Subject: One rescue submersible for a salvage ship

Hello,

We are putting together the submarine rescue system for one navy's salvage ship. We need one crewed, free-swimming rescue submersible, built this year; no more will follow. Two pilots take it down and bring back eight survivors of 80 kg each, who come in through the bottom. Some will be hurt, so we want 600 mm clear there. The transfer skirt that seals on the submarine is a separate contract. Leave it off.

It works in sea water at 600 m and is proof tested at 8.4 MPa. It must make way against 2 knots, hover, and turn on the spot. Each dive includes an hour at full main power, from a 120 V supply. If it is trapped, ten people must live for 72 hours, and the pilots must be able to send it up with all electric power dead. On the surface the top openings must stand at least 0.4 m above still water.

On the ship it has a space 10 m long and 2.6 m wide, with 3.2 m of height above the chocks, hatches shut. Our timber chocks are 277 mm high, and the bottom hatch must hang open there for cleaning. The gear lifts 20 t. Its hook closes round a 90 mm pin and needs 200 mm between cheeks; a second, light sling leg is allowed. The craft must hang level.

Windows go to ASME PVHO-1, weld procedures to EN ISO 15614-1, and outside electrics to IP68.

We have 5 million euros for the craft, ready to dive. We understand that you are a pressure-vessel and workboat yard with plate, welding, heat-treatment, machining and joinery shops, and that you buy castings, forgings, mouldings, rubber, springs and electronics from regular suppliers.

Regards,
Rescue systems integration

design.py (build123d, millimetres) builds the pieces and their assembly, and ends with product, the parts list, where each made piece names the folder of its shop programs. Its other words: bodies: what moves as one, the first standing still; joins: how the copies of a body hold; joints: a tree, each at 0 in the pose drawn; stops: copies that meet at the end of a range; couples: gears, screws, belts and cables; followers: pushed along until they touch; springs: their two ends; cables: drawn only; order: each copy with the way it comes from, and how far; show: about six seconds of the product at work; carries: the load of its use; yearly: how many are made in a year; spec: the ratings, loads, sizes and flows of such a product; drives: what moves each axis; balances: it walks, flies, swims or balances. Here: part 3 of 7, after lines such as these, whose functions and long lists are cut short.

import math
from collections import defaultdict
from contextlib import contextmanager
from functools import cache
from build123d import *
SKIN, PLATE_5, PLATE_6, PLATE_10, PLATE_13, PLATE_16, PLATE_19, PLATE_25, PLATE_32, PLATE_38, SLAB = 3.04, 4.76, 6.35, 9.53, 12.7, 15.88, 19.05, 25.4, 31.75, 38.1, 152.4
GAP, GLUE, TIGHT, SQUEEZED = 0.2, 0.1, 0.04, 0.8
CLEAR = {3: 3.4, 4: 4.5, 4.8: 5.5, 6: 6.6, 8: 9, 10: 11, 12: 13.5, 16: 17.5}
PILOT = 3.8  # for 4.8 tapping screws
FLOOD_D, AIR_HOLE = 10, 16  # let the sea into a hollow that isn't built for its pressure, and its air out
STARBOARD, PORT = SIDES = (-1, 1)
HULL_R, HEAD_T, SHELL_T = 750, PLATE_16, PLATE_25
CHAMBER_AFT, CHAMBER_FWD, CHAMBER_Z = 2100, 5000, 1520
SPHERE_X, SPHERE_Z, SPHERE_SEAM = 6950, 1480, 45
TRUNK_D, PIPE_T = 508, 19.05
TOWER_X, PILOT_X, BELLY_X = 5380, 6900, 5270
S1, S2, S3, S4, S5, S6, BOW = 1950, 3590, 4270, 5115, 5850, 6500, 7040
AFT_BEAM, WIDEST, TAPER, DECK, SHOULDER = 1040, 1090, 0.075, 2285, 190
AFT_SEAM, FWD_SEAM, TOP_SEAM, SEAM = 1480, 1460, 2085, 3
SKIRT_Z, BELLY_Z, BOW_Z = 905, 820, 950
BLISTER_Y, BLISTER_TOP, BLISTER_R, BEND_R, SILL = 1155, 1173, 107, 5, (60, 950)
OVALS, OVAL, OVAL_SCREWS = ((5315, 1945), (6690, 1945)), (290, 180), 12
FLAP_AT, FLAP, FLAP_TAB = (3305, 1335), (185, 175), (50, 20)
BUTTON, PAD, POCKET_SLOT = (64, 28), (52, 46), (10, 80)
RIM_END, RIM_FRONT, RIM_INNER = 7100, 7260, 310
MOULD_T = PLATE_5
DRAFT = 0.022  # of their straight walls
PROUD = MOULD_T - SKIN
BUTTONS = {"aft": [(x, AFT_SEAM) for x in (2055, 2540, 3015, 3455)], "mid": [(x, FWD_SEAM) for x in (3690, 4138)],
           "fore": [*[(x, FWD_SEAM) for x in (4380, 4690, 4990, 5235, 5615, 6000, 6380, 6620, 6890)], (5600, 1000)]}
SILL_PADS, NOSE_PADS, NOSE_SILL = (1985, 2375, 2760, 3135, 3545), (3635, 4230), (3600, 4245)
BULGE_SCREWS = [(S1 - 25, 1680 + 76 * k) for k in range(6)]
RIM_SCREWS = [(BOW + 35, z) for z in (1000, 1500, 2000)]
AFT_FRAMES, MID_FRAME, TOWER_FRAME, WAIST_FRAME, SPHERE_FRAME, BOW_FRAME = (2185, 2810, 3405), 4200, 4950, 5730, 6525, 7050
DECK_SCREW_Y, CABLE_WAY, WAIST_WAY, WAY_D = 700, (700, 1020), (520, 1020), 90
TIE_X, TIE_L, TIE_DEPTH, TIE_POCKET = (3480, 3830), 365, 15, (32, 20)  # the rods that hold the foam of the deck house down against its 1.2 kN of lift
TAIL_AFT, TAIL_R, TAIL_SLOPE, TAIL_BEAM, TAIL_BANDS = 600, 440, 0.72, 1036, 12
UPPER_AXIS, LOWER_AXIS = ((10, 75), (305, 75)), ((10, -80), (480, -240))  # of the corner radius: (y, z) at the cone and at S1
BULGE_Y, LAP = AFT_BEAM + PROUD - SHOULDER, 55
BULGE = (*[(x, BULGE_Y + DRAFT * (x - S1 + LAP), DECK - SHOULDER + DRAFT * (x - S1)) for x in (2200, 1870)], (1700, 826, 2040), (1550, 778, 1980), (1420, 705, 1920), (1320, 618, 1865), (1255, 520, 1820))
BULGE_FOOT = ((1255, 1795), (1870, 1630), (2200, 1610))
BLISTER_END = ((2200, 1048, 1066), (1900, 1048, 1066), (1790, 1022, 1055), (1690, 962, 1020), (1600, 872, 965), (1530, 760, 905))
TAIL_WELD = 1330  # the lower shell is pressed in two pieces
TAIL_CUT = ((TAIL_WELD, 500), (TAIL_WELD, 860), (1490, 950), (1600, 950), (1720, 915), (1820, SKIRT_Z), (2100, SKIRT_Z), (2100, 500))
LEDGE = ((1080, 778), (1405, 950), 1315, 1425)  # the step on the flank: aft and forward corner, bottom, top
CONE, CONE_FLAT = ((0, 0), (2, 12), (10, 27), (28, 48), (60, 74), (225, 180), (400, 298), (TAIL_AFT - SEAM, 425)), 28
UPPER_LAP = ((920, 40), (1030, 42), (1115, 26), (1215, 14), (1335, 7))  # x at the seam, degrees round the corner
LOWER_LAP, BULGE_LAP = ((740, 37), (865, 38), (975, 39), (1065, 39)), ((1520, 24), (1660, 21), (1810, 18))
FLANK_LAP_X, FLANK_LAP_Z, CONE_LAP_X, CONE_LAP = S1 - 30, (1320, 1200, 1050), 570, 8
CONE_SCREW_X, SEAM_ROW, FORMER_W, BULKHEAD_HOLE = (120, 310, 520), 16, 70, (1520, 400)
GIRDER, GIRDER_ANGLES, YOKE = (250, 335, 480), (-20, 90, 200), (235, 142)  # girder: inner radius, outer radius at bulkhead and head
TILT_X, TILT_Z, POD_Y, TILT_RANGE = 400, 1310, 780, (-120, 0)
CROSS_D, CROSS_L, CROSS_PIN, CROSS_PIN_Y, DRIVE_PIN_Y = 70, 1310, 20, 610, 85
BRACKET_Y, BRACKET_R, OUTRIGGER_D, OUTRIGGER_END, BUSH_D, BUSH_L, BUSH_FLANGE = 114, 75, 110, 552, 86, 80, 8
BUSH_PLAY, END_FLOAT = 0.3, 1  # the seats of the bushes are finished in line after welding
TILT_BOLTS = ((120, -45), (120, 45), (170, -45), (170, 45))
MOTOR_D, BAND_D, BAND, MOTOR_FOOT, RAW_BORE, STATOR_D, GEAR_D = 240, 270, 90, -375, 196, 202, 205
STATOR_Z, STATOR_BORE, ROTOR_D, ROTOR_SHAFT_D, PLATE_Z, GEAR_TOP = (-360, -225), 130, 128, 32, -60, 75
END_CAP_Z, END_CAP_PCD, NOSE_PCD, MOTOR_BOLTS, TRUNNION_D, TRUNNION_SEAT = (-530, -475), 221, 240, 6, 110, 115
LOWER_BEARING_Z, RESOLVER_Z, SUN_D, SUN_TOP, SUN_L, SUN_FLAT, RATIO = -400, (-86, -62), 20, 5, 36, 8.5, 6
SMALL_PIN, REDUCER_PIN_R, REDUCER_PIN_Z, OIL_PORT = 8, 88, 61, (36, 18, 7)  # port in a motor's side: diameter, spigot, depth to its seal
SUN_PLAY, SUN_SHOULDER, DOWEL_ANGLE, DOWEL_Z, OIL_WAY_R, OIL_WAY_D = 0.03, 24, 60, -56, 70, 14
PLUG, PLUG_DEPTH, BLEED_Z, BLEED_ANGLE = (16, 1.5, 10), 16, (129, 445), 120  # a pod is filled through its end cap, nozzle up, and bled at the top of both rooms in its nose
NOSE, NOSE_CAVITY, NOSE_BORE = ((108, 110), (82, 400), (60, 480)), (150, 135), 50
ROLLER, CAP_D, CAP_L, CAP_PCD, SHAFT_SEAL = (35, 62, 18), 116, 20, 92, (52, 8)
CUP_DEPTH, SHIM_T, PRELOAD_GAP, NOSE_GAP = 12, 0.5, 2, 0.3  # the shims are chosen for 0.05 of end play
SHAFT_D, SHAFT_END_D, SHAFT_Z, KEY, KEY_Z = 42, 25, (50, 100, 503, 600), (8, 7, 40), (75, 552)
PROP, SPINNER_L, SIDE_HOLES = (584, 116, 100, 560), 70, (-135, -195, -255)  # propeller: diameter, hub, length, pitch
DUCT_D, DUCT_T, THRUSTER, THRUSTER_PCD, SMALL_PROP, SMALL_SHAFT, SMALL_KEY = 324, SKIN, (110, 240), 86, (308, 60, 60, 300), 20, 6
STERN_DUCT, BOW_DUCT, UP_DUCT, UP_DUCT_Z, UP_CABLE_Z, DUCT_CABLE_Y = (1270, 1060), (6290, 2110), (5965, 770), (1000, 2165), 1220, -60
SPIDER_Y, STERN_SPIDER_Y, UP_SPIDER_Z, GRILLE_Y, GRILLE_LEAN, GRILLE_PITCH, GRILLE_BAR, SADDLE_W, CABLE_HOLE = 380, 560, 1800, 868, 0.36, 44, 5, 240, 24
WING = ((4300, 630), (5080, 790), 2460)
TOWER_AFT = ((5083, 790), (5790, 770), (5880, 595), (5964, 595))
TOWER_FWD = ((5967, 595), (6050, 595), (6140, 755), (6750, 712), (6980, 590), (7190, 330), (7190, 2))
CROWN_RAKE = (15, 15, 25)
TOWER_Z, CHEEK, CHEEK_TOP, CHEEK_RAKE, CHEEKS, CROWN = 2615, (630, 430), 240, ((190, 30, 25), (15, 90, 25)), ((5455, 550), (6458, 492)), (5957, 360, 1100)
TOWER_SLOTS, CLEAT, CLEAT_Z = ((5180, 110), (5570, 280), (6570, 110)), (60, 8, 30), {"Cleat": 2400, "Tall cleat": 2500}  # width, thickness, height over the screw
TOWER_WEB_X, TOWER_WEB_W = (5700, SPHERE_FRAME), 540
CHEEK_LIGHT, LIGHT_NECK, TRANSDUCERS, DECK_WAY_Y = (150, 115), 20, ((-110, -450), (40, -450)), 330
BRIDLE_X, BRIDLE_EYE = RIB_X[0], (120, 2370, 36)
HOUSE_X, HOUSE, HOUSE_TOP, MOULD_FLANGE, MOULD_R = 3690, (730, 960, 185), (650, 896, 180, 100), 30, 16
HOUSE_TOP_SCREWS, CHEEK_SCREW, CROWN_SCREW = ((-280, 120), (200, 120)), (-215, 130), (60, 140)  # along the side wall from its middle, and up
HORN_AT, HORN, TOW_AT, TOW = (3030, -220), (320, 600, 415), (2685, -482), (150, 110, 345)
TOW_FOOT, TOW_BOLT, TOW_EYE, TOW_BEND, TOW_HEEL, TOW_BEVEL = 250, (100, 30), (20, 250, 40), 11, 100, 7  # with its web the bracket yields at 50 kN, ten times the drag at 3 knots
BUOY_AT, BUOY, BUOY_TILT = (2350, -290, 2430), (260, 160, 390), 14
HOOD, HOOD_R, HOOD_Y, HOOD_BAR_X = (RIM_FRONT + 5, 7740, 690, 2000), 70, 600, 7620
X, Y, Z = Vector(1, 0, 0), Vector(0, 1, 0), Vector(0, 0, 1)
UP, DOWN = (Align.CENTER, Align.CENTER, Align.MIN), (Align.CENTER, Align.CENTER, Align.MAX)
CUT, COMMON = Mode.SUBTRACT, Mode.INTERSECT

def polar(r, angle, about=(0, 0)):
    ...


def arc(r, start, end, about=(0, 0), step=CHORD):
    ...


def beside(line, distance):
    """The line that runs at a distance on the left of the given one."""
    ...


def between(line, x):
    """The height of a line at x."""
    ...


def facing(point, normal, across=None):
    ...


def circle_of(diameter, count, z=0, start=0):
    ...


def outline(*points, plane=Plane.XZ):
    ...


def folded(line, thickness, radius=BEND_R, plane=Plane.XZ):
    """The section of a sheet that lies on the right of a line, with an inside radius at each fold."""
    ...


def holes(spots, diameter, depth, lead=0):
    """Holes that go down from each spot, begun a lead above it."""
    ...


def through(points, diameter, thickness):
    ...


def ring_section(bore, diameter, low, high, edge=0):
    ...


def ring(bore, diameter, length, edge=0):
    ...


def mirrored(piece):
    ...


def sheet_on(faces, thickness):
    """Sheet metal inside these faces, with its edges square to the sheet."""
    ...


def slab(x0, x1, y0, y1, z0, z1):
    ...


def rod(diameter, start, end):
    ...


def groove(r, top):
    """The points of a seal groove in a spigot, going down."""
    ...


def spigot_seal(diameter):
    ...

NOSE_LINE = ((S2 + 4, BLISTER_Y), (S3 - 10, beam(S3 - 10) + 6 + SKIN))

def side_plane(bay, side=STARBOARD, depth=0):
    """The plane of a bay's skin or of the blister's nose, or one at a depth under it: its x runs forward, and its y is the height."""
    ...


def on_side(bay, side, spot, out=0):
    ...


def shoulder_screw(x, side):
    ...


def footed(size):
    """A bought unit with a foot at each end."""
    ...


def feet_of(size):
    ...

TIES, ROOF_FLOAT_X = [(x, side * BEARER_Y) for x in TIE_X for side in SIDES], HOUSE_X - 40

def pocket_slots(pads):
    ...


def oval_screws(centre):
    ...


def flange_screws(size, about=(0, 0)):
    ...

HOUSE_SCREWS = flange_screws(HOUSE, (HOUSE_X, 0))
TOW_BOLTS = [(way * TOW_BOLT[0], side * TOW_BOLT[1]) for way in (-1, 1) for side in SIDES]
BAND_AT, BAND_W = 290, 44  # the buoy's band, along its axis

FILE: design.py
CRADLE_X = BUOY_AT[0] + BAND_AT + 20
CRADLE_SCREWS = [(CRADLE_X + way * 65, BUOY_AT[1]) for way in (-1, 1)]
BUOY_HOSE = (CRADLE_X, BUOY_AT[1] + 20)
HORN_SCREWS = flange_screws(HORN, HORN_AT)
SHOULDER_SCREWS = [shoulder_screw(x, side) for x in AFT_FRAMES[::2] for side in SIDES]


def make_aft_deck():
    line = [(-AFT_BEAM, TOP_SEAM + SEAM / 2), (-AFT_BEAM, DECK), (AFT_BEAM, DECK), (AFT_BEAM, TOP_SEAM + SEAM / 2)]
    with BuildPart() as part:
        extrude(folded(line, SKIN, SHOULDER - SKIN, Plane.YZ.offset(S1 + SEAM / 2)), S2 - S1 - SEAM)
        holes([Pos(x, side * DECK_SCREW_Y, DECK) for x in AFT_FRAMES for side in SIDES], CLEAR[8], SKIN)
        holes(SHOULDER_SCREWS, CLEAR[8], SKIN + 1)
        holes([Pos(x, y, DECK) for x, y in (*HOUSE_SCREWS, *HORN_SCREWS, *CRADLE_SCREWS) if x < S2], PILOT, SKIN)
        holes([Pos(x, y, DECK) for x, y in TIES if x < S2], CLEAR[8], SKIN)
        holes([Pos(*TOW_AT, DECK) * Pos(*spot) for spot in TOW_BOLTS], CLEAR[16], SKIN)
        holes([Pos(*BUOY_HOSE, DECK)], AIR_HOLE, SKIN)
        with Locations((BRIDLE_X, 0, DECK)):
            Box(BRIDLE_EYE[0] + 10, PLATE_19 + 10, 4 * SKIN, mode=CUT)
    return part.part


FLAP_SCREWS = [(FLAP_AT[0] - 50, FLAP_AT[1] + 70), (FLAP_AT[0] + 50, FLAP_AT[1] + 70), (FLAP_AT[0], FLAP_AT[1] - 70)]


@cache
def make_blister_panel():
    line = [(-BLISTER_Y, SKIRT_Z), (-BLISTER_Y, BLISTER_TOP), (-AFT_BEAM, BLISTER_TOP), (-AFT_BEAM, AFT_SEAM - SEAM / 2)]
    skirt = AFT_BEAM - BLISTER_Y
    with BuildPart() as part:
        extrude(folded(line, SKIN, (BLISTER_R - SKIN - 4, BEND_R), Plane.YZ.offset(S1 + SEAM / 2)), S2 - S1 - SEAM)
        holes([on_side("aft", STARBOARD, spot) for spot in BUTTONS["aft"]], CLEAR[8], SKIN)
        holes([on_side("aft", STARBOARD, (x, SILL[1]), -skirt) for x in SILL_PADS], CLEAR[8], SKIN)
        holes([on_side("aft", STARBOARD, spot) for spot in FLAP_SCREWS], PILOT, SKIN)
        extrude(side_plane("aft", depth=skirt) * pocket_slots([(x, SILL[1] - 2) for x in SILL_PADS]), -SKIN, mode=CUT)
        with BuildSketch(side_plane("aft")):
            with Locations(FLAP_AT):
                RectangleRounded(FLAP[0] - 40, FLAP[1] - 65, 12)
        extrude(amount=-SKIN, mode=CUT)
    return part.part


def make_port_blister_panel():
    return mirrored(make_blister_panel())


@cache
def make_blister_nose():
    """The blister runs out into the widening side."""
    plane = side_plane("nose", depth=SKIN)
    start, along = plane.from_local_coords((NOSE_LINE[0][0], 0)), plane.x_dir
    with BuildPart() as form:
        with BuildSketch(Plane(start - along * 100, x_dir=Z.cross(along), z_dir=along)) as sketch:
            with Locations((0, SKIRT_Z)):
                Rectangle(300, BLISTER_TOP - SKIN - SKIRT_Z, align=(Align.MIN, Align.MIN))
            fillet(sketch.vertices().sort_by_distance((0, BLISTER_TOP, 0))[0], BLISTER_R + 3)
        extrude(amount=900)
    room = side_plane("mid", depth=-GAP / 2) * slab(S2 - 50, S3 + 50, 0, DECK, 0, 300) & slab(NOSE_LINE[0][0], NOSE_LINE[1][0], -2 * WIDEST, 0, 0, DECK)
    skin = Shell([f for f in form.faces() if f.normal_at().Z > 0.5 or f.normal_at().Y < -0.5]) & room
    with BuildPart() as part:
        add(sheet_on(skin.faces(), -SKIN))
        holes([on_side("nose", STARBOARD, (x, SILL[1])) for x in NOSE_PADS], CLEAR[8], SKIN + 1, 1)
        extrude(plane * pocket_slots([(x, SILL[1] - 6) for x in NOSE_PADS]), 2 * SKIN, both=True, mode=CUT)
    return part.part


def make_port_blister_nose():
    return mirrored(make_blister_nose())


def make_oval_cover():
    with BuildPart() as part:
        with BuildSketch():
            SlotOverall(*OVAL)
        extrude(amount=PLATE_5)
        through(oval_screws((0, 0)), CLEAR[4.8], PLATE_5)
    return part.part


def make_flap():
    with BuildPart() as part:
        with BuildSketch():
            RectangleRounded(*FLAP, 8)
        extrude(amount=PLATE_5)
        through([(x - FLAP_AT[0], z - FLAP_AT[1]) for x, z in FLAP_SCREWS], CLEAR[4.8], PLATE_5)
    return part.part


def make_flap_tab():
    with BuildPart() as part:
        with BuildSketch():
            SlotOverall(*FLAP_TAB)
        extrude(amount=PLATE_5)
        through([(0, 0)], CLEAR[4.8], PLATE_5)
    return part.part


def make_turn_button():
    with BuildPart() as part:
        with BuildSketch():
            SlotOverall(*BUTTON)
        extrude(amount=PLATE_5)
        through([(0, 0)], CLEAR[8], PLATE_5)
    return part.part


def make_clamp_pad():
    with BuildPart() as part:
        with BuildSketch():
            RectangleRounded(*PAD, 6)
        extrude(amount=PLATE_5)
        through([(0, 0)], CLEAR[8], PLATE_5)
    return part.part


# ---------------------------------------------------------------- mouldings: each has a form, which gives its outside, or its inside at a depth

def rounded(plan, side, radius):
    """All that lies within a radius of the block with this plan and side view."""
    with BuildPart() as block:
        extrude(outline(*plan, plane=Plane.XY), 2 * DECK, both=True)
        extrude(outline(*side), 2 * WIDEST, both=True, mode=COMMON)
        offset(amount=radius, kind=Kind.ARC)
    return block.part


def moulding(form, bounds):
    with BuildPart() as part:
        add(form(0) & bounds)
        add(form(MOULD_T), mode=CUT)
    return part.part


def tail_beam(x):
    run, length = x - TAIL_AFT, S1 - TAIL_AFT
    return TAIL_R + TAIL_SLOPE * run - (TAIL_R + TAIL_SLOPE * length - TAIL_BEAM) * (run / length) ** 2


TAIL_PITCH = (S1 - TAIL_AFT) / TAIL_BANDS
TAIL_LINE = [(x, -tail_beam(x)) for x in (TAIL_AFT - 220, *(TAIL_AFT + k * TAIL_PITCH for k in range(1, TAIL_BANDS)), S1 + 200)]  # plan at the seam


def tail_plane(axis):
    (y0, z0), (y1, z1) = axis
    along = Vector(S1 - TAIL_AFT, y0 - y1, z1 - z0).normalized()
    return Plane((TAIL_AFT, -y0, AFT_SEAM + z0), x_dir=along, z_dir=along.cross(Y).normalized() * math.copysign(1, z0))


def tail_spot(axis, x, angle, side):
    """A place on the tail's corner: the seam's point at x, turned about the corner's axis."""
    plane = tail_plane(axis)
    way = math.copysign(1, plane.y_dir.dot(-Y))
    a, b = (plane.to_local_coords(Vector(station, between(TAIL_LINE, station), AFT_SEAM)) for station in (x, x + 1))
    out = (plane.y_dir * way).rotate(Axis(plane.origin, plane.x_dir), angle * way)
    point, normal = plane.origin + plane.x_dir * a.X + out * abs(a.Y), out * (b.X - a.X) - plane.x_dir * (abs(b.Y) - abs(a.Y))
    return facing(*[(vector.X, -side * vector.Y, vector.Z) for vector in (point, normal)])

def tail_quarter(axis, depth):
    """A flat flank, a corner turned about a slanted axis, and a flat back."""
    plane = tail_plane(axis)
    root, along, back = plane.origin, plane.x_dir, plane.z_dir
    way = math.copysign(1, plane.y_dir.dot(-Y))
    line = [((p := plane.to_local_coords(Vector(x, y, AFT_SEAM))).X, p.Y * way) for x, y in TAIL_LINE]
    line = beside(line, -depth)
    face = outline((line[0][0], 0), *[(x, r * way) for x, r in line], (line[-1][0], 0), plane=plane).face()
    turn = 90 * way
    corner = Solid.revolve(face, turn, Axis(root, along))
    inboard = plane.y_dir * (-way * 700)
    flank = Solid.extrude(face, back * -500)
    top = Solid.extrude(face.rotate(Axis(root, along), turn), inboard)
    core = plane * slab(line[0][0], line[-1][0], *sorted((0, -way * 700)), -500, 0)
    return corner.fuse(flank, top, core).clean()


@cache
def upper_tail_form(depth):
    plan = [(BULGE[0][0], 300), *[(x, -y) for x, y, _ in BULGE], (BULGE[-1][0], 300)]
    side = [*[(x, top) for x, _, top in BULGE], *BULGE_FOOT]
    return tail_quarter(UPPER_AXIS, depth) + rounded(plan, side, SHOULDER - depth)


@cache
def lower_tail_body(depth):
    line = beside(TAIL_LINE, depth + 2)
    with BuildPart() as upright_sides:
        extrude(outline(*line, (line[-1][0], 300), (line[0][0], 300), plane=Plane.XY), DECK)
    return tail_quarter(LOWER_AXIS, depth) & upright_sides.part


@cache
def lower_tail_form(depth):
    plan = [(BLISTER_END[0][0], -600), *[(x, -y) for x, y, _ in BLISTER_END], (BLISTER_END[-1][0], -600)]
    side = [(BLISTER_END[0][0], 860), *[(x, z) for x, _, z in BLISTER_END], (BLISTER_END[-1][0], 860)]
    return lower_tail_body(depth) + rounded(plan, side, BLISTER_R - depth)


def ledge_form(depth):
    (x0, y0), (x1, y1), low, high = LEDGE
    return rounded([(x0, -y0), (x1, -y1), (x1, -500), (x0, -500)], [(x0, low), (x1, low), (x1, high), (x0, high)], 14 - depth)


@cache
def make_tail_ledge():
    (x0, y0), (x1, y1), low, high = LEDGE
    with BuildPart() as part:
        add(ledge_form(0))
        add([ledge_form(8), lower_tail_body(-GAP / 4)], mode=CUT)
        holes([Pos((x0 + x1) / 2, 20 - (y0 + y1) / 2, z) for z in (low, high + 20)], FLOOD_D, 20)
    return part.part


UPPER_TAIL_BOX = (TAIL_AFT, S1 - SEAM / 2, -2 * WIDEST, -SEAM / 2, AFT_SEAM + SEAM / 2, 2 * DECK)
BELLY_BOX, FLANK_BOX = ((*ends, -2 * WIDEST, -SEAM / 2, 0, AFT_SEAM - SEAM / 2) for ends in ((TAIL_AFT, TAIL_WELD - GAP / 2), (TAIL_WELD + GAP / 2, S1 - SEAM / 2)))


def seam_screws(line, stations, z, side=STARBOARD):
    """Screws along a seam, square to the skin."""
    spots = []
    for x in stations:
        slope = between(line, x + 1) - between(line, x)
        spots.append(facing((x, -side * between(line, x), z), (slope, side, 0)))
    return spots


TAIL_SCREW_X = [TAIL_AFT + (k + 0.5) * TAIL_PITCH for k in range(TAIL_BANDS - 1)]
LOWER_LINE = beside(TAIL_LINE, 2)


def tail_screws(row, side=STARBOARD):
    return seam_screws(TAIL_LINE if row > 0 else LOWER_LINE, TAIL_SCREW_X[: None if row < 0 else -1], AFT_SEAM + row * SEAM_ROW, side)


def bulge_screws(side):
    return [on_side("aft", side, (x, z), PROUD + DRAFT * (x + 8 - S1 + LAP)) for x, z in BULGE_SCREWS]


def bulge_spot(x, angle, side):
    """A place on the bulge's lower round, so many degrees under the level."""
    a, b = (Vector(station, -between([point[:2] for point in BULGE[::-1]], station), between(BULGE_FOOT, station)) for station in (x, x + 1))
    out = (b - a).cross(Z).normalized().rotate(Axis(a, b - a), angle)
    return facing(*[(vector.X, -side * vector.Y, vector.Z) for vector in (a + out * SHOULDER, out)])


def upper_lap(side=STARBOARD):
    return [*[tail_spot(UPPER_AXIS, x, angle, side) for x, angle in UPPER_LAP], *[bulge_spot(x, angle, side) for x, angle in BULGE_LAP]]


def lower_lap(side=STARBOARD):
    *high, low = FLANK_LAP_Z
    flank = [seam_screws(LOWER_LINE, [FLANK_LAP_X], z, side)[0] for z in high]
    return [*[tail_spot(LOWER_AXIS, x, angle + turn, side) for x, angle in LOWER_LAP for turn in (-2, 2)], *flank, facing((FLANK_LAP_X, side * BLISTER_Y, low), Y * side)]


@cache
def make_upper_tail_shell():
    with BuildPart() as part:
        add(moulding(upper_tail_form, slab(*UPPER_TAIL_BOX)))
        holes(tail_screws(1), CLEAR[6], MOULD_T + 1, 1)
        holes(bulge_screws(STARBOARD), CLEAR[8], MOULD_T + 1, 1)
        holes(upper_lap(), PILOT, MOULD_T + 1, 1)
    return part.part


def tail_cut_out():
    with BuildSketch(Plane.XZ) as sketch:
        Polygon(*TAIL_CUT, align=None)
        fillet([v for v in sketch.vertices() if v.Y > 600 and TAIL_WELD < v.X < S1], 60)
        with Locations(STERN_DUCT):
            Circle(DUCT_D / 2 - DUCT_T)
    return sketch.sketch


def lower_tail(bounds):
    with BuildPart() as part:
        add(moulding(lower_tail_form, slab(*bounds)))
        extrude(tail_cut_out(), 2 * WIDEST, both=True, mode=CUT)
        holes(tail_screws(-1), CLEAR[6], MOULD_T + 1, 1)
        holes(lower_lap(), PILOT, MOULD_T + 1, 1)
    return part.part


def make_port_upper_tail_shell():
    return mirrored(make_upper_tail_shell())


@cache
def make_tail_belly():
    return lower_tail(BELLY_BOX)


@cache
def make_tail_flank():
    return lower_tail(FLANK_BOX)


def make_port_tail_belly():
    return mirrored(make_tail_belly())


def make_port_tail_flank():
    return mirrored(make_tail_flank())


def make_port_tail_ledge():
    return mirrored(make_tail_ledge())


CONE_LINE = [(x, -r) for x, r in CONE]


@cache
def cone_form(depth):
    """Half the tail cone, on its seam at z = 0."""
    line = beside([*CONE, (TAIL_AFT + 40, between(CONE, TAIL_AFT + 40))], -depth)
    line[0] = (between([(r, x) for x, r in line[:2]], 0), 0)
    with BuildPart() as part:
        revolve(outline(*line, (line[-1][0], 0), plane=Plane.XY.offset(CONE_FLAT)), Axis((0, 0, CONE_FLAT), X), 180)
        extrude(outline(*line, *[(x, -r) for x, r in line[:0:-1]], plane=Plane.XY.offset(CONE_FLAT)), CONE_FLAT + 40, dir=-Z)
    return part.part


CONE_BOX = (-10, TAIL_AFT - SEAM, -WIDEST, WIDEST, SEAM / 2, DECK)


def cone_screws(z):
    return [spot for side in SIDES for spot in seam_screws(CONE_LINE, CONE_SCREW_X, z, side)]


def cone_lap():
    spot = seam_screws(CONE_LINE, [CONE_LAP_X], 0)[0]
    return [Pos(0, 0, CONE_FLAT) * Rot(-7 - 166 * k / (CONE_LAP - 1), 0, 0) * spot for k in range(CONE_LAP)]


@cache
def half_cone():
    with BuildPart() as part:
        add(moulding(cone_form, slab(*CONE_BOX)))
        holes(cone_screws(SEAM_ROW), CLEAR[6], MOULD_T + 1, 1)
    return part.part


def make_upper_cone():
    with BuildPart() as part:
        add(half_cone())
        holes(cone_lap(), PILOT, MOULD_T + 1, 1)
    return part.part


def cone_slots():
    """For the outriggers and the pods' cables, seen from astern."""
    middle, half = AFT_SEAM - TILT_Z, OUTRIGGER_D / 2 + 25
    with BuildSketch(Plane.YZ) as sketch:
        for side in SIDES:
            Polygon((side * 245, middle - half), (side * 600, middle - half), (side * 600, middle + half), (side * 125, middle + half), align=None)
        fillet([v for v in sketch.vertices() if abs(v.X) < 300], 12)
    return sketch.sketch


def make_lower_cone():
    with BuildPart() as part:
        add(half_cone())
        extrude(cone_slots(), TAIL_AFT, dir=X, mode=CUT)
    return part.part


def former(line, screws):
    edge = [(x, between(line, x)) for x in (TAIL_AFT + PLATE_19, *[x for x, _ in line[1:-1] if x < S1 - 100], S1 - 100)]
    inner = [(x, y + FORMER_W + 15) for x, y in edge[::-1]]
    end = AFT_FRAMES[0] - PLATE_13 / 2
    with BuildPart() as part:
        extrude(outline(*edge, (end, edge[-1][1]), (end, inner[0][1]), *inner, plane=Plane.XY), PLATE_13 / 2, both=True)
        holes([spot * Pos(0, 0, -MOULD_T) for spot in screws], 6, 18, 1)
    return part.part


def make_upper_former():
    return former(beside(TAIL_LINE, MOULD_T), [Pos(0, 0, -AFT_SEAM - SEAM_ROW) * spot for spot in tail_screws(1)])


def make_lower_former():
    return former(beside(LOWER_LINE, MOULD_T), [Pos(0, 0, SEAM_ROW - AFT_SEAM) * spot for spot in tail_screws(-1)])


def make_cone_former():
    line = beside(CONE_LINE, MOULD_T)
    edge = [(x, between(line, x)) for x in (80, line[-3][0], line[-2][0], TAIL_AFT)]
    inner = [(x, between(line, x) + FORMER_W) for x in (TAIL_AFT, 170)]
    half = [*edge, *inner]
    with BuildPart() as part:
        extrude(outline(*half, *[(x, -y) for x, y in half[::-1]], plane=Plane.XY), PLATE_13 / 2, both=True)
        holes([spot * Pos(0, 0, -MOULD_T) for spot in cone_screws(0)], 6, 18, 1)
    return part.part


def make_tail_bulkhead():
    with BuildPart() as part:
        with BuildSketch():
            Ellipse(TAIL_R - 30, TAIL_R - 60)
            with Locations((0, BULKHEAD_HOLE[0] - AFT_SEAM)):
                Circle(BULKHEAD_HOLE[1] / 2, mode=CUT)
            with Locations((0, TILT_Z - AFT_SEAM), *[(side * 300, TILT_Z - AFT_SEAM + 30) for side in SIDES]):
                RectangleRounded(70, 70, 30, mode=CUT)
            with Locations((0, TILT_Z - AFT_SEAM)):
                RectangleRounded(170, 170, 30, mode=CUT)
        extrude(amount=PLATE_19)
    return part.part


def make_tail_girder():
    """Carries the bulkhead from the aft head; its x is the craft's, and its y runs out from the hull's axis."""
    (inner, narrow, wide), start = GIRDER, TAIL_AFT + PLATE_19
    end = CHAMBER_AFT - math.sqrt(HULL_R ** 2 - wide ** 2)
    with BuildPart() as part:
        with BuildSketch():
            Polygon((start, inner), (end + 20, inner), (end + 20, wide), (end - 40, wide), (start, narrow), align=None)
            with Locations((CHAMBER_AFT, 0)):
                Circle(HULL_R + GAP / 4, mode=CUT)
        extrude(amount=PLATE_13 / 2, both=True)
    return part.part


@cache
def rim_form(depth):
    plane = side_plane("fore", depth=SHOULDER)
    (x0, y0), (x1, y1) = ((p.X, p.Y) for p in (plane.from_local_coords((x, 0)) for x in (BOW - 200, RIM_END)))
    top = [(x, DECK - SHOULDER + DRAFT * (BOW_FRAME + PLATE_13 - x)) for x in (x1, x0)]
    return rounded([(x0, y0), (x1, y1), (x1, 0), (x0, 0)], [(x0, 700), (x1, 700), *top], SHOULDER + PROUD - depth)


RIM_BOX = (side_plane("fore").from_local_coords((BOW + SEAM / 2, 0)).X, RIM_FRONT, -2 * WIDEST, -RIM_INNER, BOW_Z, 2 * DECK)


@cache
def make_bow_rim():
    with BuildPart() as part:
        add(moulding(rim_form, slab(*RIM_BOX)))
        holes([on_side("fore", STARBOARD, spot, PROUD) for spot in RIM_SCREWS], CLEAR[8], MOULD_T + 1, 1)
    return part.part


def make_port_bow_rim():
    return mirrored(make_bow_rim())


# ---------------------------------------------------------------- tower, deck fittings and bow hood

def wall_spot(line, x, z, side=STARBOARD):
    return seam_screws([(x, -y) for x, y in line], [x], z, side)[0]


def cleat_spots(line, cleats, side=STARBOARD):
    return [wall_spot(line, x, CLEAT_Z[kind], side) for x, kind in cleats.items()]


WING_CLEATS, AFT_CLEATS, FWD_CLEATS = {4400: "Cleat", 5035: "Tall cleat"}, {5200: "Tall cleat", 5650: "Cleat"}, dict.fromkeys((6200, 6550, 6850), "Cleat")


def tower_wall(line, cleats):
    with BuildPart() as part:
        extrude(folded([(x, -y) for x, y in line[::-1]], SKIN, plane=Plane.XY.offset(DECK + SEAM)), TOWER_Z - DECK - SEAM, dir=Z)
        for x, width in TOWER_SLOTS:
            if line[0][0] < x < line[-1][0]:
                with Locations(wall_spot(line, x, DECK + 40)):
                    Box(width, 80, 4 * SKIN, mode=CUT)
        holes(cleat_spots(line, cleats), CLEAR[6], SKIN)
    return part.part


@cache
def make_tower_aft_wall():
    return tower_wall(TOWER_AFT, AFT_CLEATS)


@cache
def make_tower_fore_wall():
    return tower_wall(TOWER_FWD, FWD_CLEATS)


def make_port_tower_aft_wall():
    return mirrored(make_tower_aft_wall())


def make_port_tower_fore_wall():
    return mirrored(make_tower_fore_wall())


WING_L = math.dist(*WING[:2])


def make_tower_wing():
    stretch = WING_L / (WING[1][0] - WING[0][0])
    with BuildPart() as part:
        extrude(outline((0, DECK), (WING_L, DECK), (WING_L, TOWER_Z), (0, WING[2]), plane=Plane.XY), SKIN)
        through([((x - WING[0][0]) * stretch, CLEAT_Z[kind]) for x, kind in WING_CLEATS.items()], CLEAR[6], SKIN)
    return part.part


def cleat(screw_z):
    width, thickness, over = CLEAT
    with BuildPart() as part:
        Box(width, thickness, screw_z + over - DECK, align=(Align.CENTER, Align.MIN, Align.MIN))
        holes([facing((0, 0, screw_z - DECK), -Y)], 6, thickness)
    return part.part


def make_cleat():
    return cleat(CLEAT_Z["Cleat"])


def make_tall_cleat():
    return cleat(CLEAT_Z["Tall cleat"])


def make_tower_deck():
    with BuildPart() as part:
        with BuildSketch():
            Polygon((TOWER_AFT[0][0], -2), *[(x, -y) for x, y in (*TOWER_AFT[:-1], *TOWER_FWD[1:])], align=None)
            with Locations((TOWER_X, 0), (PILOT_X, 0)):
                Circle(TRUNK_D / 2 + 5, mode=CUT)
        extrude(amount=SKIN)
        through([*[(x + CHEEK_LIGHT[0], -y) for x, y in CHEEKS], (CROWN[0], -DECK_WAY_Y)], 2 * CABLE_HOLE, SKIN)
    return part.part


def make_tower_web():
    """Props the tower's deck over a frame"""
    with BuildPart() as part:
        with BuildSketch():
            Rectangle(TOWER_WEB_W, TOWER_Z - DECK, align=Align.MIN)
            with Locations((TOWER_WEB_W / 2, (TOWER_Z - DECK) / 2)):
                Circle(WAY_D, mode=CUT)
        extrude(amount=SKIN)
    return part.part


def tub_form(size, rakes, depth, flange=False, radius=MOULD_R):
    """An upturned tub on z = 0, whose aft wall, fore wall and sides lean in by their rakes."""
    length, width, height = size

    def edge(half, rake, way):
        inset = half - radius * math.hypot(1, rake / height)
        return [(way * (inset - rake * z / height), z) for z in (-radius - 40, height - radius)]

    with BuildPart() as form:
        extrude(outline(*edge(length / 2, rakes[0], -1), *edge(length / 2, rakes[1], 1)[::-1]), width, both=True)
        extrude(outline(*edge(width / 2, rakes[2], -1), *edge(width / 2, rakes[2], 1)[::-1], plane=Plane.YZ), length, both=True, mode=COMMON)
        offset(amount=radius - depth, kind=Kind.ARC)
        if flange:
            add(slab(-length / 2 - 80, length / 2 + 80, -width / 2 - 80, width / 2 + 80, -100, MOULD_T - depth))
            brim = form.faces().filter_by(Plane.XY).sort_by(Axis.Z)[1]
            fillet(brim.inner_wires()[0].edges(), 6 + depth)
    return form.part


def tub_box(size, flange=0):
    return -size[0] / 2 - (flange or 5), size[0] / 2 + (flange or 5), -size[1] / 2 - (flange or 5), size[1] / 2 + (flange or 5), 0, size[2] + 5


def flanged_tub(form, size, rake, way):
    """Its air leaves by the upper holes in one end wall, as the sea comes in by the lower."""
    length, width, height = size
    with BuildPart() as part:
        add(moulding(form, slab(*tub_box(size, MOULD_FLANGE))))
        through(flange_screws(size), CLEAR[4.8], MOULD_T)
        holes([facing((way * (length / 2 - rake * z / height), side * width / 3, z), (way, 0, rake / height)) for side in SIDES for z in (30, height - MOULD_R - 10)], AIR_HOLE, MOULD_T + 1, 1)
    return part.part


def tub_spot(spot, width, rake, height, side):
    """A place on the leaning side wall of a tub."""
    (x, z), lean = spot, rake / height
    return facing((x, side * (width / 2 - lean * z), z), (0, side, lean))


def cheek_spot(spot, side):
    return tub_spot(spot, CHEEK[1], CHEEK_RAKE[0][2], CHEEK_TOP, side)


CHEEK_SCREWS = {side: cheek_spot(CHEEK_SCREW, side) for side in SIDES}
CROWN_SCREWS = [tub_spot(CROWN_SCREW, CROWN[2], CROWN_RAKE[2], CHEEK_TOP, side) for side in SIDES]
ROOF_SCREWS = [tub_spot(spot, HOUSE_TOP[1], 10, HOUSE_TOP[2], side) for spot in HOUSE_TOP_SCREWS for side in SIDES]


def cheek(form, screws=()):
    with BuildPart() as part:
        add(moulding(form, slab(*tub_box((*CHEEK, CHEEK_TOP)))))
        holes([cheek_spot(CHEEK_LIGHT, side) for side in SIDES], LIGHT_NECK + 0.5, MOULD_T + 1)
        holes([Pos(x, 0, CHEEK_TOP) for x in (-90, 190)], AIR_HOLE, MOULD_T)
        holes(screws, PILOT, MOULD_T + 1, 1)
    return part.part


def aft_cheek_form(depth):
    return tub_form((*CHEEK, CHEEK_TOP), CHEEK_RAKE[0], depth)


def make_aft_cheek():
    return cheek(aft_cheek_form)


def fore_cheek_form(depth):
    return tub_form((*CHEEK, CHEEK_TOP), CHEEK_RAKE[1], depth)


def make_fore_cheek():
    return cheek(fore_cheek_form, CHEEK_SCREWS.values())


def crown_form(depth):
    return tub_form((*CROWN[1:], CHEEK_TOP), CROWN_RAKE, depth)


def make_tower_crown():
    with BuildPart() as part:
        add(moulding(crown_form, slab(*tub_box((*CROWN[1:], CHEEK_TOP)))))
        holes([Pos(*spot, CHEEK_TOP) for spot in TRANSDUCERS], LIGHT_NECK + 0.5, MOULD_T)
        holes([Pos(way * 130, side * 300, CHEEK_TOP) for way in (-1, 1) for side in SIDES], AIR_HOLE, MOULD_T)
        holes(CROWN_SCREWS, PILOT, MOULD_T + 1, 1)
    return part.part


def house_form(depth):
    return tub_form(HOUSE, (10, 10, 10), depth, flange=True)


def make_deck_house():
    with BuildPart() as part:
        add(flanged_tub(house_form, HOUSE, 10, -1))
        holes([Pos(x - HOUSE_X, y, HOUSE[2]) for x, y in TIES], CLEAR[10], MOULD_T)
    return part.part


def house_top_form(depth):
    return tub_form(HOUSE_TOP[:3], (10, HOUSE_TOP[3], 10), depth)


def make_house_top():
    with BuildPart() as part:
        add(moulding(house_top_form, slab(*tub_box(HOUSE_TOP))))
        holes([Pos(-HOUSE_TOP[0] / 2 + 60, side * 380, HOUSE_TOP[2]) for side in SIDES], FLOOD_D, MOULD_T)
        holes([Pos(x - HOUSE_X, y, HOUSE_TOP[2]) for x, y in TIES], TIE_POCKET[0], MOULD_T)  # for a socket on the nuts of the rods
        holes(ROOF_SCREWS, PILOT, MOULD_T + 1, 1)
    return part.part


def horn_form(depth):
    return tub_form(HORN, (22, 22, 22), depth, flange=True)


def make_red_housing():
    return flanged_tub(horn_form, HORN, 22, 1)


TOW_LEG = [(-TOW[0] / 2, PLATE_19 + 1.5), (0, TOW[2]), (TOW[0] / 2 - 15, TOW[2])]
TOW_STAY = [(TOW[0] / 2 - 15, TOW[2] - PLATE_6), (TOW[0] / 2, PLATE_19 + 0.35)]
TOW_SOLE_X = (-TOW_FOOT / 2, AFT_FRAMES[1] - PLATE_13 / 2 - TOW_AT[0])


def tow_leg(line):
    with BuildPart() as part:
        extrude(folded(line, PLATE_6, TOW_BEND), TOW[1] / 2, both=True)
    return part.part


def make_tow_bracket():
    return tow_leg(TOW_LEG)


def make_tow_stay():
    return tow_leg(TOW_STAY)


def make_tow_web():
    """Ties the legs to each other and to the foot; the tow line passes through it."""
    (foot, knee, _), stay = beside(TOW_LEG, -PLATE_6 - GAP / 2), beside(TOW_STAY, -PLATE_6 - GAP / 2)
    leg_x, stay_x = (lambda z, line=line: between([point[::-1] for point in line], z) for line in ([foot, knee], stay[::-1]))
    with BuildPart() as part:
        with BuildSketch() as sketch:
            Polygon((leg_x(PLATE_19), PLATE_19), (stay_x(PLATE_19), PLATE_19), (stay_x(knee[1]), knee[1]), knee, align=None)
            fillet(sketch.vertices().sort_by_distance((*knee, 0))[0], TOW_BEND + 1)
            with Locations(TOW_EYE[:2]):
                Circle(TOW_EYE[2] / 2, mode=CUT)
        extrude(amount=PLATE_13)
    return part.part


def make_tow_foot():
    with BuildPart() as part:
        with BuildSketch():
            RectangleRounded(TOW_FOOT, TOW[1], 10)
        extrude(amount=PLATE_19)
        through(TOW_BOLTS, CLEAR[16], PLATE_19)
    return part.part


def make_tow_sole():
    """Takes the bolts of the tow bracket, under the deck"""
    with BuildPart() as part:
        add(slab(*TOW_SOLE_X, -TOW[1] / 2, TOW[1] / 2, 0, PLATE_19))
        through(TOW_BOLTS, 16, PLATE_19)
    return part.part


TOW_KEEL_FOOT = [CHAMBER_Z + math.sqrt(HULL_R ** 2 - (abs(TOW_AT[1]) - PLATE_13 / 2 + across) ** 2) for across in (0, TOW_BEVEL)]  # both edges of its bevel


def tow_keel_blank():
    (aft, fwd), top, foot = TOW_SOLE_X, DECK - SKIN - PLATE_19, TOW_KEEL_FOOT[1]
    with BuildPart() as part:
        extrude(outline((aft - TOW_HEEL, foot), (fwd, foot), (fwd, top), (aft, top), plane=Plane.XY), PLATE_13)
    return part.part


def make_tow_keel():
    """Leads the pull from the sole into a frame and into the shell, to which its foot is bevelled"""
    inboard, outboard = TOW_KEEL_FOOT
    with BuildPart() as part:
        add(tow_keel_blank())
        extrude(outline((outboard, 0), (inboard, 0), (outboard, TOW_BEVEL), plane=Plane.YZ), TOW_FOOT, both=True, mode=CUT)
    return part.part


BUOY_PLACE = facing(BUOY_AT, X.rotate(Axis.Y, -BUOY_TILT), Y)


def make_marker_buoy():
    big, small, length = BUOY[0] / 2, BUOY[1] / 2, BUOY[2]
    with BuildPart() as part:
        revolve(outline((0, 0), *arc(30, -90, -15, (small - 30, 30), 15), (big, BAND_AT - 50), *arc(35, 0, 90, (big - 35, length - 35), 15), (0, length)), Axis.Z)
    return part.part


def make_buoy_cradle():
    with BuildPart() as part:
        with Locations((CRADLE_X, BUOY_AT[1], DECK)):
            Box(160, 90, 4, align=UP)
            Box(50, 70, 130, align=UP)
        with Locations(BUOY_PLACE * Pos(0, 0, BAND_AT)):
            Cylinder(BUOY[0] / 2 + 5, BAND_W)
            Cylinder(BUOY[0] / 2, 4 * BAND_W, mode=CUT)
        holes([Pos(x, y, DECK + 4) for x, y in CRADLE_SCREWS], CLEAR[4.8], 4)
    return part.part


TOWER_TOP = TOWER_Z + SKIN


def make_side_light():
    with BuildPart() as part:
        revolve(outline((0, -20), (LIGHT_NECK / 2, -20), (LIGHT_NECK / 2, 0), (34, 0), (34, 5), (24, 8), (14, 16), (0, 18)), Axis.Z)
    return part.part


def make_transducer():
    with BuildPart() as part:
        revolve(outline((0, -20), (LIGHT_NECK / 2, -20), (LIGHT_NECK / 2, 0), (24, 0), (24, 8), (14, 12), (14, 90), (10, 96), (0, 96)), Axis.Z)
    return part.part


HOOD_SIZE = (2 * (HOOD[1] - HOOD[0]), 2 * HOOD[2], DECK - HOOD[3])
HOOD_BOX = (0, HOOD_SIZE[0], -WIDEST, WIDEST, 0, DECK)
HOOD_SCREW_X, HOOD_BAR_W, HOOD_BAR_Z = (7340, 7590), 110, 2190
SONAR = (160, 120, 170)


def hood_form(depth):
    return tub_form(HOOD_SIZE, (15, 15, 15), depth, radius=HOOD_R - 20)


def make_bow_hood():
    with BuildPart() as part:
        add(moulding(hood_form, slab(*HOOD_BOX)))
        holes([Pos(x - HOOD[0], side * HOOD_Y, HOOD_SIZE[2]) for x in HOOD_SCREW_X for side in SIDES], CLEAR[8], MOULD_T)
    return part.part


def make_hood_bracket():
    """An arm from the bow frame, and a strut down to the sphere."""
    root, top, tip = BOW_FRAME + PLATE_13 / 2, DECK - MOULD_T, HOOD[1] - 60
    with BuildPart() as part:
        with BuildSketch():
            Polygon((root, 2040), (7300, 2040), (7380, 2180), (tip - 32, 2180), (tip - 32, HOOD[3]), (7340, 1500), (7385, 1500), (tip, HOOD[3] - 12), (tip, top), (7295, top), (7295, 2125), (root, 2125), align=None)
            with Locations((SPHERE_X, SPHERE_Z)):
                Circle(math.sqrt(HULL_R ** 2 - (HOOD_Y - PLATE_13 / 2) ** 2) + GAP / 2, mode=CUT)
        extrude(amount=PLATE_13 / 2, both=True)
        holes([facing((x, top, 0), Y) for x in HOOD_SCREW_X], 8, 18)
    return part.part


def make_hood_bar():
    with BuildPart() as part:
        Box(HOOD_BAR_W, 2 * HOOD_Y - PLATE_13, PLATE_10, align=UP)
        through([(0, y) for y, _ in feet_of(SONAR)], 8, PLATE_10)
    return part.part


def make_sonar():
    with BuildPart() as part:
        add(footed((*SONAR[:2], 50)))
        Cylinder(55, SONAR[2], align=UP)
    return part.part


# ---------------------------------------------------------------- stern drive

def make_tilt_bracket():
    with BuildPart() as part:
        with BuildSketch():
            Circle(BRACKET_R)
            Rectangle(TAIL_AFT - TILT_X, 2 * BRACKET_R, align=(Align.MIN, Align.CENTER))
            Circle(OUTRIGGER_D / 2 + GAP / 2, mode=CUT)
        extrude(amount=PLATE_16)
        through(TILT_BOLTS, CLEAR[10], PLATE_16)
    return part.part


def make_outrigger_yoke():
    """Ties the outriggers together over the tilt motor; its origin is on the tilt axis."""
    (reach, top), foot, inner, under = YOKE, OUTRIGGER_D / 2, BRACKET_Y + PLATE_16 + 2, BRACKET_R + 6
    half = [(inner - 4, under), (inner, under - 4), (inner, foot), (reach, foot), (reach, foot + 30), (inner, top)]
    with BuildPart() as part:
        extrude(outline(*half, *[(-x, y) for x, y in half[::-1]], plane=Plane.XY), PLATE_38)
    return part.part


OUTRIGGER_L = OUTRIGGER_END - BRACKET_Y


def bush_seat(stock=0):
    """From its floor to its mouth."""
    seat, floor = BUSH_D / 2 - stock, OUTRIGGER_L - BUSH_L - 2 + stock
    return (40, floor), (seat, floor), (seat, OUTRIGGER_L - 1), (seat + 1, OUTRIGGER_L)


def outrigger(stock=0):
    outer, length = OUTRIGGER_D / 2, OUTRIGGER_L
    with BuildPart() as part:
        revolve(outline((40, 0), (outer - 1, 0), (outer, 1), (outer, length - 1), (outer - 1, length), *bush_seat(stock)[::-1]), Axis.Z)
    return part.part


def make_outrigger():
    return outrigger()


def make_tilt_bush():
    bore, seat, flange = (CROSS_D + BUSH_PLAY) / 2, BUSH_D / 2 + 0.03, OUTRIGGER_D / 2 - 1
    with BuildPart() as part:
        revolve(outline((bore, -BUSH_L), (seat - 1, -BUSH_L), (seat, 1 - BUSH_L), (seat, 0), (flange, 0), (flange, BUSH_FLANGE), (bore + 1, BUSH_FLANGE), (bore, BUSH_FLANGE - 1)), Axis.Z)
    return part.part


def make_cross_shaft():
    with BuildPart() as part:
        Cylinder(CROSS_D / 2, CROSS_L)
        holes([facing((CROSS_D / 2, 0, z), X) for z in (-CROSS_PIN_Y, DRIVE_PIN_Y, CROSS_PIN_Y)], CROSS_PIN, CROSS_D)
    return part.part


def make_tilt_motor():
    """Worm gear motor with a hollow shaft, oil filled."""
    with BuildPart() as part:
        with BuildSketch(Plane.XZ.offset(BRACKET_Y)):
            Circle(BRACKET_R + 3)
            Rectangle(TAIL_AFT - TILT_X - 5, 2 * BRACKET_R + 6, align=(Align.MIN, Align.CENTER))
            Circle(45.1, mode=CUT)
        extrude(amount=-170)
        add(rod(130, (TAIL_AFT - TILT_X - 5, -15, 0), (480, -15, 0)))
        holes([facing((x, -BRACKET_Y, z), -Y) for x, z in TILT_BOLTS], 10, 22)
    return part.part


def make_tilt_output():
    with BuildPart() as part:
        revolve(outline((CROSS_D / 2 + 0.02, 2 - BRACKET_Y), (45, 2 - BRACKET_Y), (45, 56.2), (55, 56.2), (55, BRACKET_Y - 4), (CROSS_D / 2 + 0.02, BRACKET_Y - 4)), Axis.Z)
        holes([facing((55, 0, DRIVE_PIN_Y), X)], CROSS_PIN, 110)
    return part.part


TRUNNION_L = POD_Y - TRUNNION_SEAT - OUTRIGGER_END - BUSH_FLANGE - END_FLOAT
TRUNNION_PIN = POD_Y - TRUNNION_SEAT - CROSS_PIN_Y
TRUNNION_FLOOR, TRUNNION_RELIEF = POD_Y - TRUNNION_SEAT - CROSS_L / 2 - 2, 60  # the middle of the floor is relieved for the grinding wheel


def trunnion_bore(stock=0):
    """From its floor to its mouth; it is finished after welding."""
    bore, floor = CROSS_D / 2 + 0.025 - stock, TRUNNION_FLOOR + stock
    return (TRUNNION_RELIEF / 2, floor), (bore, floor), (bore, TRUNNION_L - 1), (bore + 1, TRUNNION_L)


def trunnion(stock=0):
    outer, relief = TRUNNION_D / 2, TRUNNION_FLOOR - 0.5
    with BuildPart() as part:
        revolve(outline((0, 0), (outer - 1, 0), (outer, 1), (outer, TRUNNION_L - 1), (outer - 1, TRUNNION_L), *trunnion_bore(stock)[::-1], (TRUNNION_RELIEF / 2, relief), (0, relief)), Axis.Z)
        holes([facing((outer, 0, TRUNNION_PIN), X)], CROSS_PIN, TRUNNION_D)
    return part.part


def make_trunnion():
    return trunnion()


BAND_SCREW = facing((0, -BAND_D / 2, 0), -Y)  # plugs the thread for a lifting eye


def reducer_seat(stock=0):
    """From its floor to its mouth; it is finished when the trunnion is welded on."""
    seat, floor = GEAR_D / 2 - stock, PLATE_Z + stock
    return (RAW_BORE / 2, floor), (seat, floor), (seat, BAND - 2), (seat + 1, BAND)

def motor_housing(stock=0):
    tube, band, stator, raw = MOTOR_D / 2, BAND_D / 2, STATOR_D / 2, RAW_BORE / 2
    with BuildPart() as part:
        revolve(outline((stator + 1, MOTOR_FOOT), (tube, MOTOR_FOOT), (tube, -BAND), (band - 3, -BAND), (band, 3 - BAND), (band, BAND), *reducer_seat(stock)[::-1],
                        (raw, STATOR_Z[1]), (stator, STATOR_Z[1]), (stator, MOTOR_FOOT + 2)), Axis.Z)
        holes([facing((0, TRUNNION_SEAT + 25, 0), Y)], TRUNNION_D + GAP, 25)
        holes([*circle_of(NOSE_PCD, MOTOR_BOLTS, BAND, 30), BAND_SCREW], 8, 22)
        holes([spot * Rot(180, 0, 0) for spot in circle_of(END_CAP_PCD, MOTOR_BOLTS, MOTOR_FOOT, 30)], 8, 26)
        for way in (-1, 1):
            holes([facing((way * tube, 0, z), X * way) for z in SIDE_HOLES[::2]], 8, 15, 1)
            holes([facing((way * tube, 0, SIDE_HOLES[1]), X * way)], OIL_PORT[0], 26, 1)
    return part.part


def make_motor_housing():
    return motor_housing()


def make_oil_plug():
    """Taper plug; its taper of 1 in 16 is left out."""
    diameter, _, length = PLUG
    with BuildPart() as part:
        revolve(ring_section(0, diameter, -length, 0, 0.5), Axis.Z)
        with BuildSketch():
            RegularPolygon(4, 6, major_radius=False)
        extrude(amount=-5, mode=CUT)
    return part.part


def plug_holes(mouths):
    for mouth, depth in mouths:
        holes([mouth], PLUG[0], PLUG_DEPTH, 1)
        holes([mouth], PLUG[0] - PLUG[1], depth)


FILL_HOLE = facing((0, 0, END_CAP_Z[0]), -Z), LOWER_BEARING_Z - END_CAP_Z[0]


def end_cap_blank():
    (tip, shoulder), tube, spigot, top = END_CAP_Z, MOTOR_D / 2, STATOR_D / 2 - 0.05, STATOR_Z[0] - 0.2
    floor = LOWER_BEARING_Z - PRELOAD_GAP
    with BuildPart() as part:
        revolve(outline((0, tip), *arc(50, -90, 0, (50, shoulder - 5), 15), (100, shoulder), (tube - 2, shoulder), (tube, shoulder + 2), (tube, MOTOR_FOOT), (spigot, MOTOR_FOOT),
                        *groove(spigot, MOTOR_FOOT + 10)[::-1], (spigot, top - 1), (spigot - 1, top), (27, top), (26, top - 1), (26, floor), (21, floor),
                        (21, floor - 3), (0, floor - 3)), Axis.Z)
        holes(circle_of(END_CAP_PCD, MOTOR_BOLTS, MOTOR_FOOT, 30), CLEAR[8], MOTOR_FOOT - shoulder)
    return part.part


def make_end_cap():
    with BuildPart() as part:
        add(end_cap_blank())
        plug_holes([FILL_HOLE])
    return part.part


def make_cap_seal():
    return spigot_seal(STATOR_D)


def make_nose_seal():
    return spigot_seal(GEAR_D)


def make_stator():
    return ring(STATOR_BORE, STATOR_D - 0.06, STATOR_Z[1] - STATOR_Z[0])


def make_rotor():
    return ring(ROTOR_SHAFT_D + 0.05, ROTOR_D, STATOR_Z[1] - STATOR_Z[0] - 4)


def make_rotor_shaft():
    """The sun slips on to its shoulder, and drives by the flat: no press goes through the bearings."""
    body, journal, sun, low, shoulder = ROTOR_SHAFT_D / 2, 12.505, (SUN_D - SUN_PLAY) / 2, LOWER_BEARING_Z, SUN_SHOULDER / 2
    with BuildPart() as part:
        revolve(outline((0, low), (journal - 0.5, low), (journal, low + 0.5), (journal, low + 15), (body, low + 15), (body, PLATE_Z), (journal, PLATE_Z), (journal, PLATE_Z + 19.5),
                        (shoulder, PLATE_Z + 20), (shoulder, SUN_TOP - SUN_L), (sun, SUN_TOP - SUN_L), (sun, SUN_TOP - 0.5), (sun - 0.5, SUN_TOP), (0, SUN_TOP)), Axis.Z)
        add(slab(SUN_FLAT, SUN_D, -SUN_D, SUN_D, SUN_TOP - SUN_L, SUN_TOP), mode=CUT)
    return part.part


def make_rotor_bearing_inner():
    return ring(25, 33.6, 15)


def make_rotor_bearing_outer():
    return ring(34.2, 52, 15)


def make_bearing_spring():
    return ring(45, 52, PRELOAD_GAP)


def make_resolver_rotor():
    return ring(ROTOR_SHAFT_D + 0.05, 40, RESOLVER_Z[1] - RESOLVER_Z[0])


def make_resolver_stator():
    return ring(40.6, 51.94, RESOLVER_Z[1] - RESOLVER_Z[0])


OIL_WAYS, DOWEL = [polar(OIL_WAY_R, angle) for angle in (0, 120, 240)], polar(REDUCER_PIN_R, DOWEL_ANGLE)


def make_bearing_plate():
    """Its dowel keeps the resolver clocked, and its oil ways in line with the reducer's."""
    outer, boss = GEAR_D / 2 - 0.03, RESOLVER_Z[0] - PLATE_Z
    with BuildPart() as part:
        revolve(outline((27, boss), (36, boss), (36, 0), (outer - 1, 0), (outer, 1), (outer, 20), (22, 20), (22, 15), (25.99, 15), (25.99, boss + 1)), Axis.Z)
        through(OIL_WAYS, OIL_WAY_D, 20)
        through([DOWEL], SMALL_PIN, 20)
    return part.part


def make_reducer_ring():
    low = PLATE_Z + 20
    with BuildPart() as part:
        revolve(outline((22, low), ((GEAR_D + TIGHT) / 2, low), ((GEAR_D + TIGHT) / 2, GEAR_TOP), (45.1, GEAR_TOP), (45.1, 50), (80, 50), (80, low + 6), (22, low + 6)), Axis.Z)
        holes([*circle_of(2 * REDUCER_PIN_R, 2, GEAR_TOP), facing((*DOWEL, low), -Z)], SMALL_PIN + 0.1, 16)
        holes([Pos(*spot, GEAR_TOP) for spot in OIL_WAYS], OIL_WAY_D, GEAR_TOP - low)
    return part.part


def make_reducer_sun():
    with BuildPart() as part:
        add(ring(SUN_D, 38, SUN_L))
        add(slab(SUN_FLAT + 0.02, SUN_D / 2, -SUN_D / 3, SUN_D / 3, 0, SUN_L))
    return part.part


def make_reducer_carrier():
    low, top, bore = PLATE_Z + 27, SHAFT_Z[1] - 0.2, SHAFT_END_D / 2
    with BuildPart() as part:
        revolve(outline((19.5, low), (79, low), (79, 49), (45, 49), (45, top), (bore - 0.01, top), (bore - 0.01, SHAFT_Z[0] - 3), (0, SHAFT_Z[0] - 3), (0, SUN_TOP + 3), (19.5, SUN_TOP + 3)), Axis.Z)
        add(slab(0, bore + 3.3, -KEY[0] / 2, KEY[0] / 2, SHAFT_Z[0], top), mode=CUT)
        holes([Pos(*spot, top) for spot in OIL_WAYS], OIL_WAY_D, top - low)
    return part.part


NOSE_TOP = NOSE[-1][1]


def bleed_hole(z, flank, bore):
    """Mouth and depth of a hole that runs square to the flank of the nose into a bore."""
    (r0, z0), (r1, z1) = flank
    r = between([(z0, r0), (z1, r1)], z)
    return Rot(0, 0, BLEED_ANGLE) * facing((r, 0, z), (z1 - z0, 0, r0 - r1)), r - bore / 2 + 6


BLEED_HOLES = [bleed_hole(BLEED_Z[0], NOSE[:2], NOSE_CAVITY[0]), bleed_hole(BLEED_Z[1], NOSE[1:], NOSE_BORE)]


def make_nose():
    band, spigot, seat, cavity, floor = BAND_D / 2, GEAR_D / 2 - 0.05, ROLLER[1] / 2, NOSE_CAVITY[0] / 2, NOSE_CAVITY[1]
    foot, deep = GEAR_TOP + NOSE_GAP, CUP_DEPTH + ROLLER[2]
    with BuildPart() as part:
        revolve(outline((cavity, foot), (spigot - 1, foot), (spigot, foot + 1), *groove(spigot, BAND - 5)[::-1], (spigot, BAND), (band, BAND), (band, NOSE[0][1] - 3), (band - 3, NOSE[0][1]), *NOSE,
                        (seat + 1, NOSE_TOP), (seat, NOSE_TOP - 1), (seat, NOSE_TOP - deep), (NOSE_BORE / 2, NOSE_TOP - deep), (NOSE_BORE / 2, floor + deep),
                        (seat, floor + deep), (seat, floor + 1), (seat + 1, floor), (cavity, floor)), Axis.Z)
        holes(circle_of(NOSE_PCD, MOTOR_BOLTS, NOSE[0][1], 30), CLEAR[8], NOSE[0][1] - BAND)
        holes([spot * Rot(180, 0, 0) for spot in circle_of(2 * REDUCER_PIN_R, 2, foot)], SMALL_PIN, 22)
        holes([*circle_of(CAP_PCD, 4, NOSE_TOP, 45), *[spot * Rot(180, 0, 0) for spot in circle_of(CAP_PCD, 4, floor, 45)]], 6, 18)
        plug_holes(BLEED_HOLES)
    return part.part


def make_bearing_cap():
    """Its spigot centres it, and holds the cup of the bearing through a shim."""
    outer, (pocket, depth), spigot, foot = CAP_D / 2, SHAFT_SEAL, ROLLER[1] / 2 - 0.05, SHIM_T - CUP_DEPTH
    with BuildPart() as part:
        revolve(outline((pocket / 2 + 0.5, foot), (spigot - 0.5, foot), (spigot, foot + 0.5), *groove(spigot, -3)[::-1], (spigot, 0), (outer, 0), (outer, CAP_L - 9), (outer - 1, CAP_L - 8),
                        (36, CAP_L - 8), (36, CAP_L), (18.5, CAP_L), (18.5, depth + 4), (pocket / 2, depth + 4), (pocket / 2, foot + 0.5)), Axis.Z)
        holes(circle_of(CAP_PCD, 4, CAP_L - 8, 45), CLEAR[6], CAP_L - 8)
    return part.part


def make_bearing_shim():
    return ring(50, ROLLER[1] - 0.1, SHIM_T)


def make_bearing_seal():
    return spigot_seal(ROLLER[1])


def make_shaft_seal():
    return ring(ROLLER[0], SHAFT_SEAL[0], SHAFT_SEAL[1])
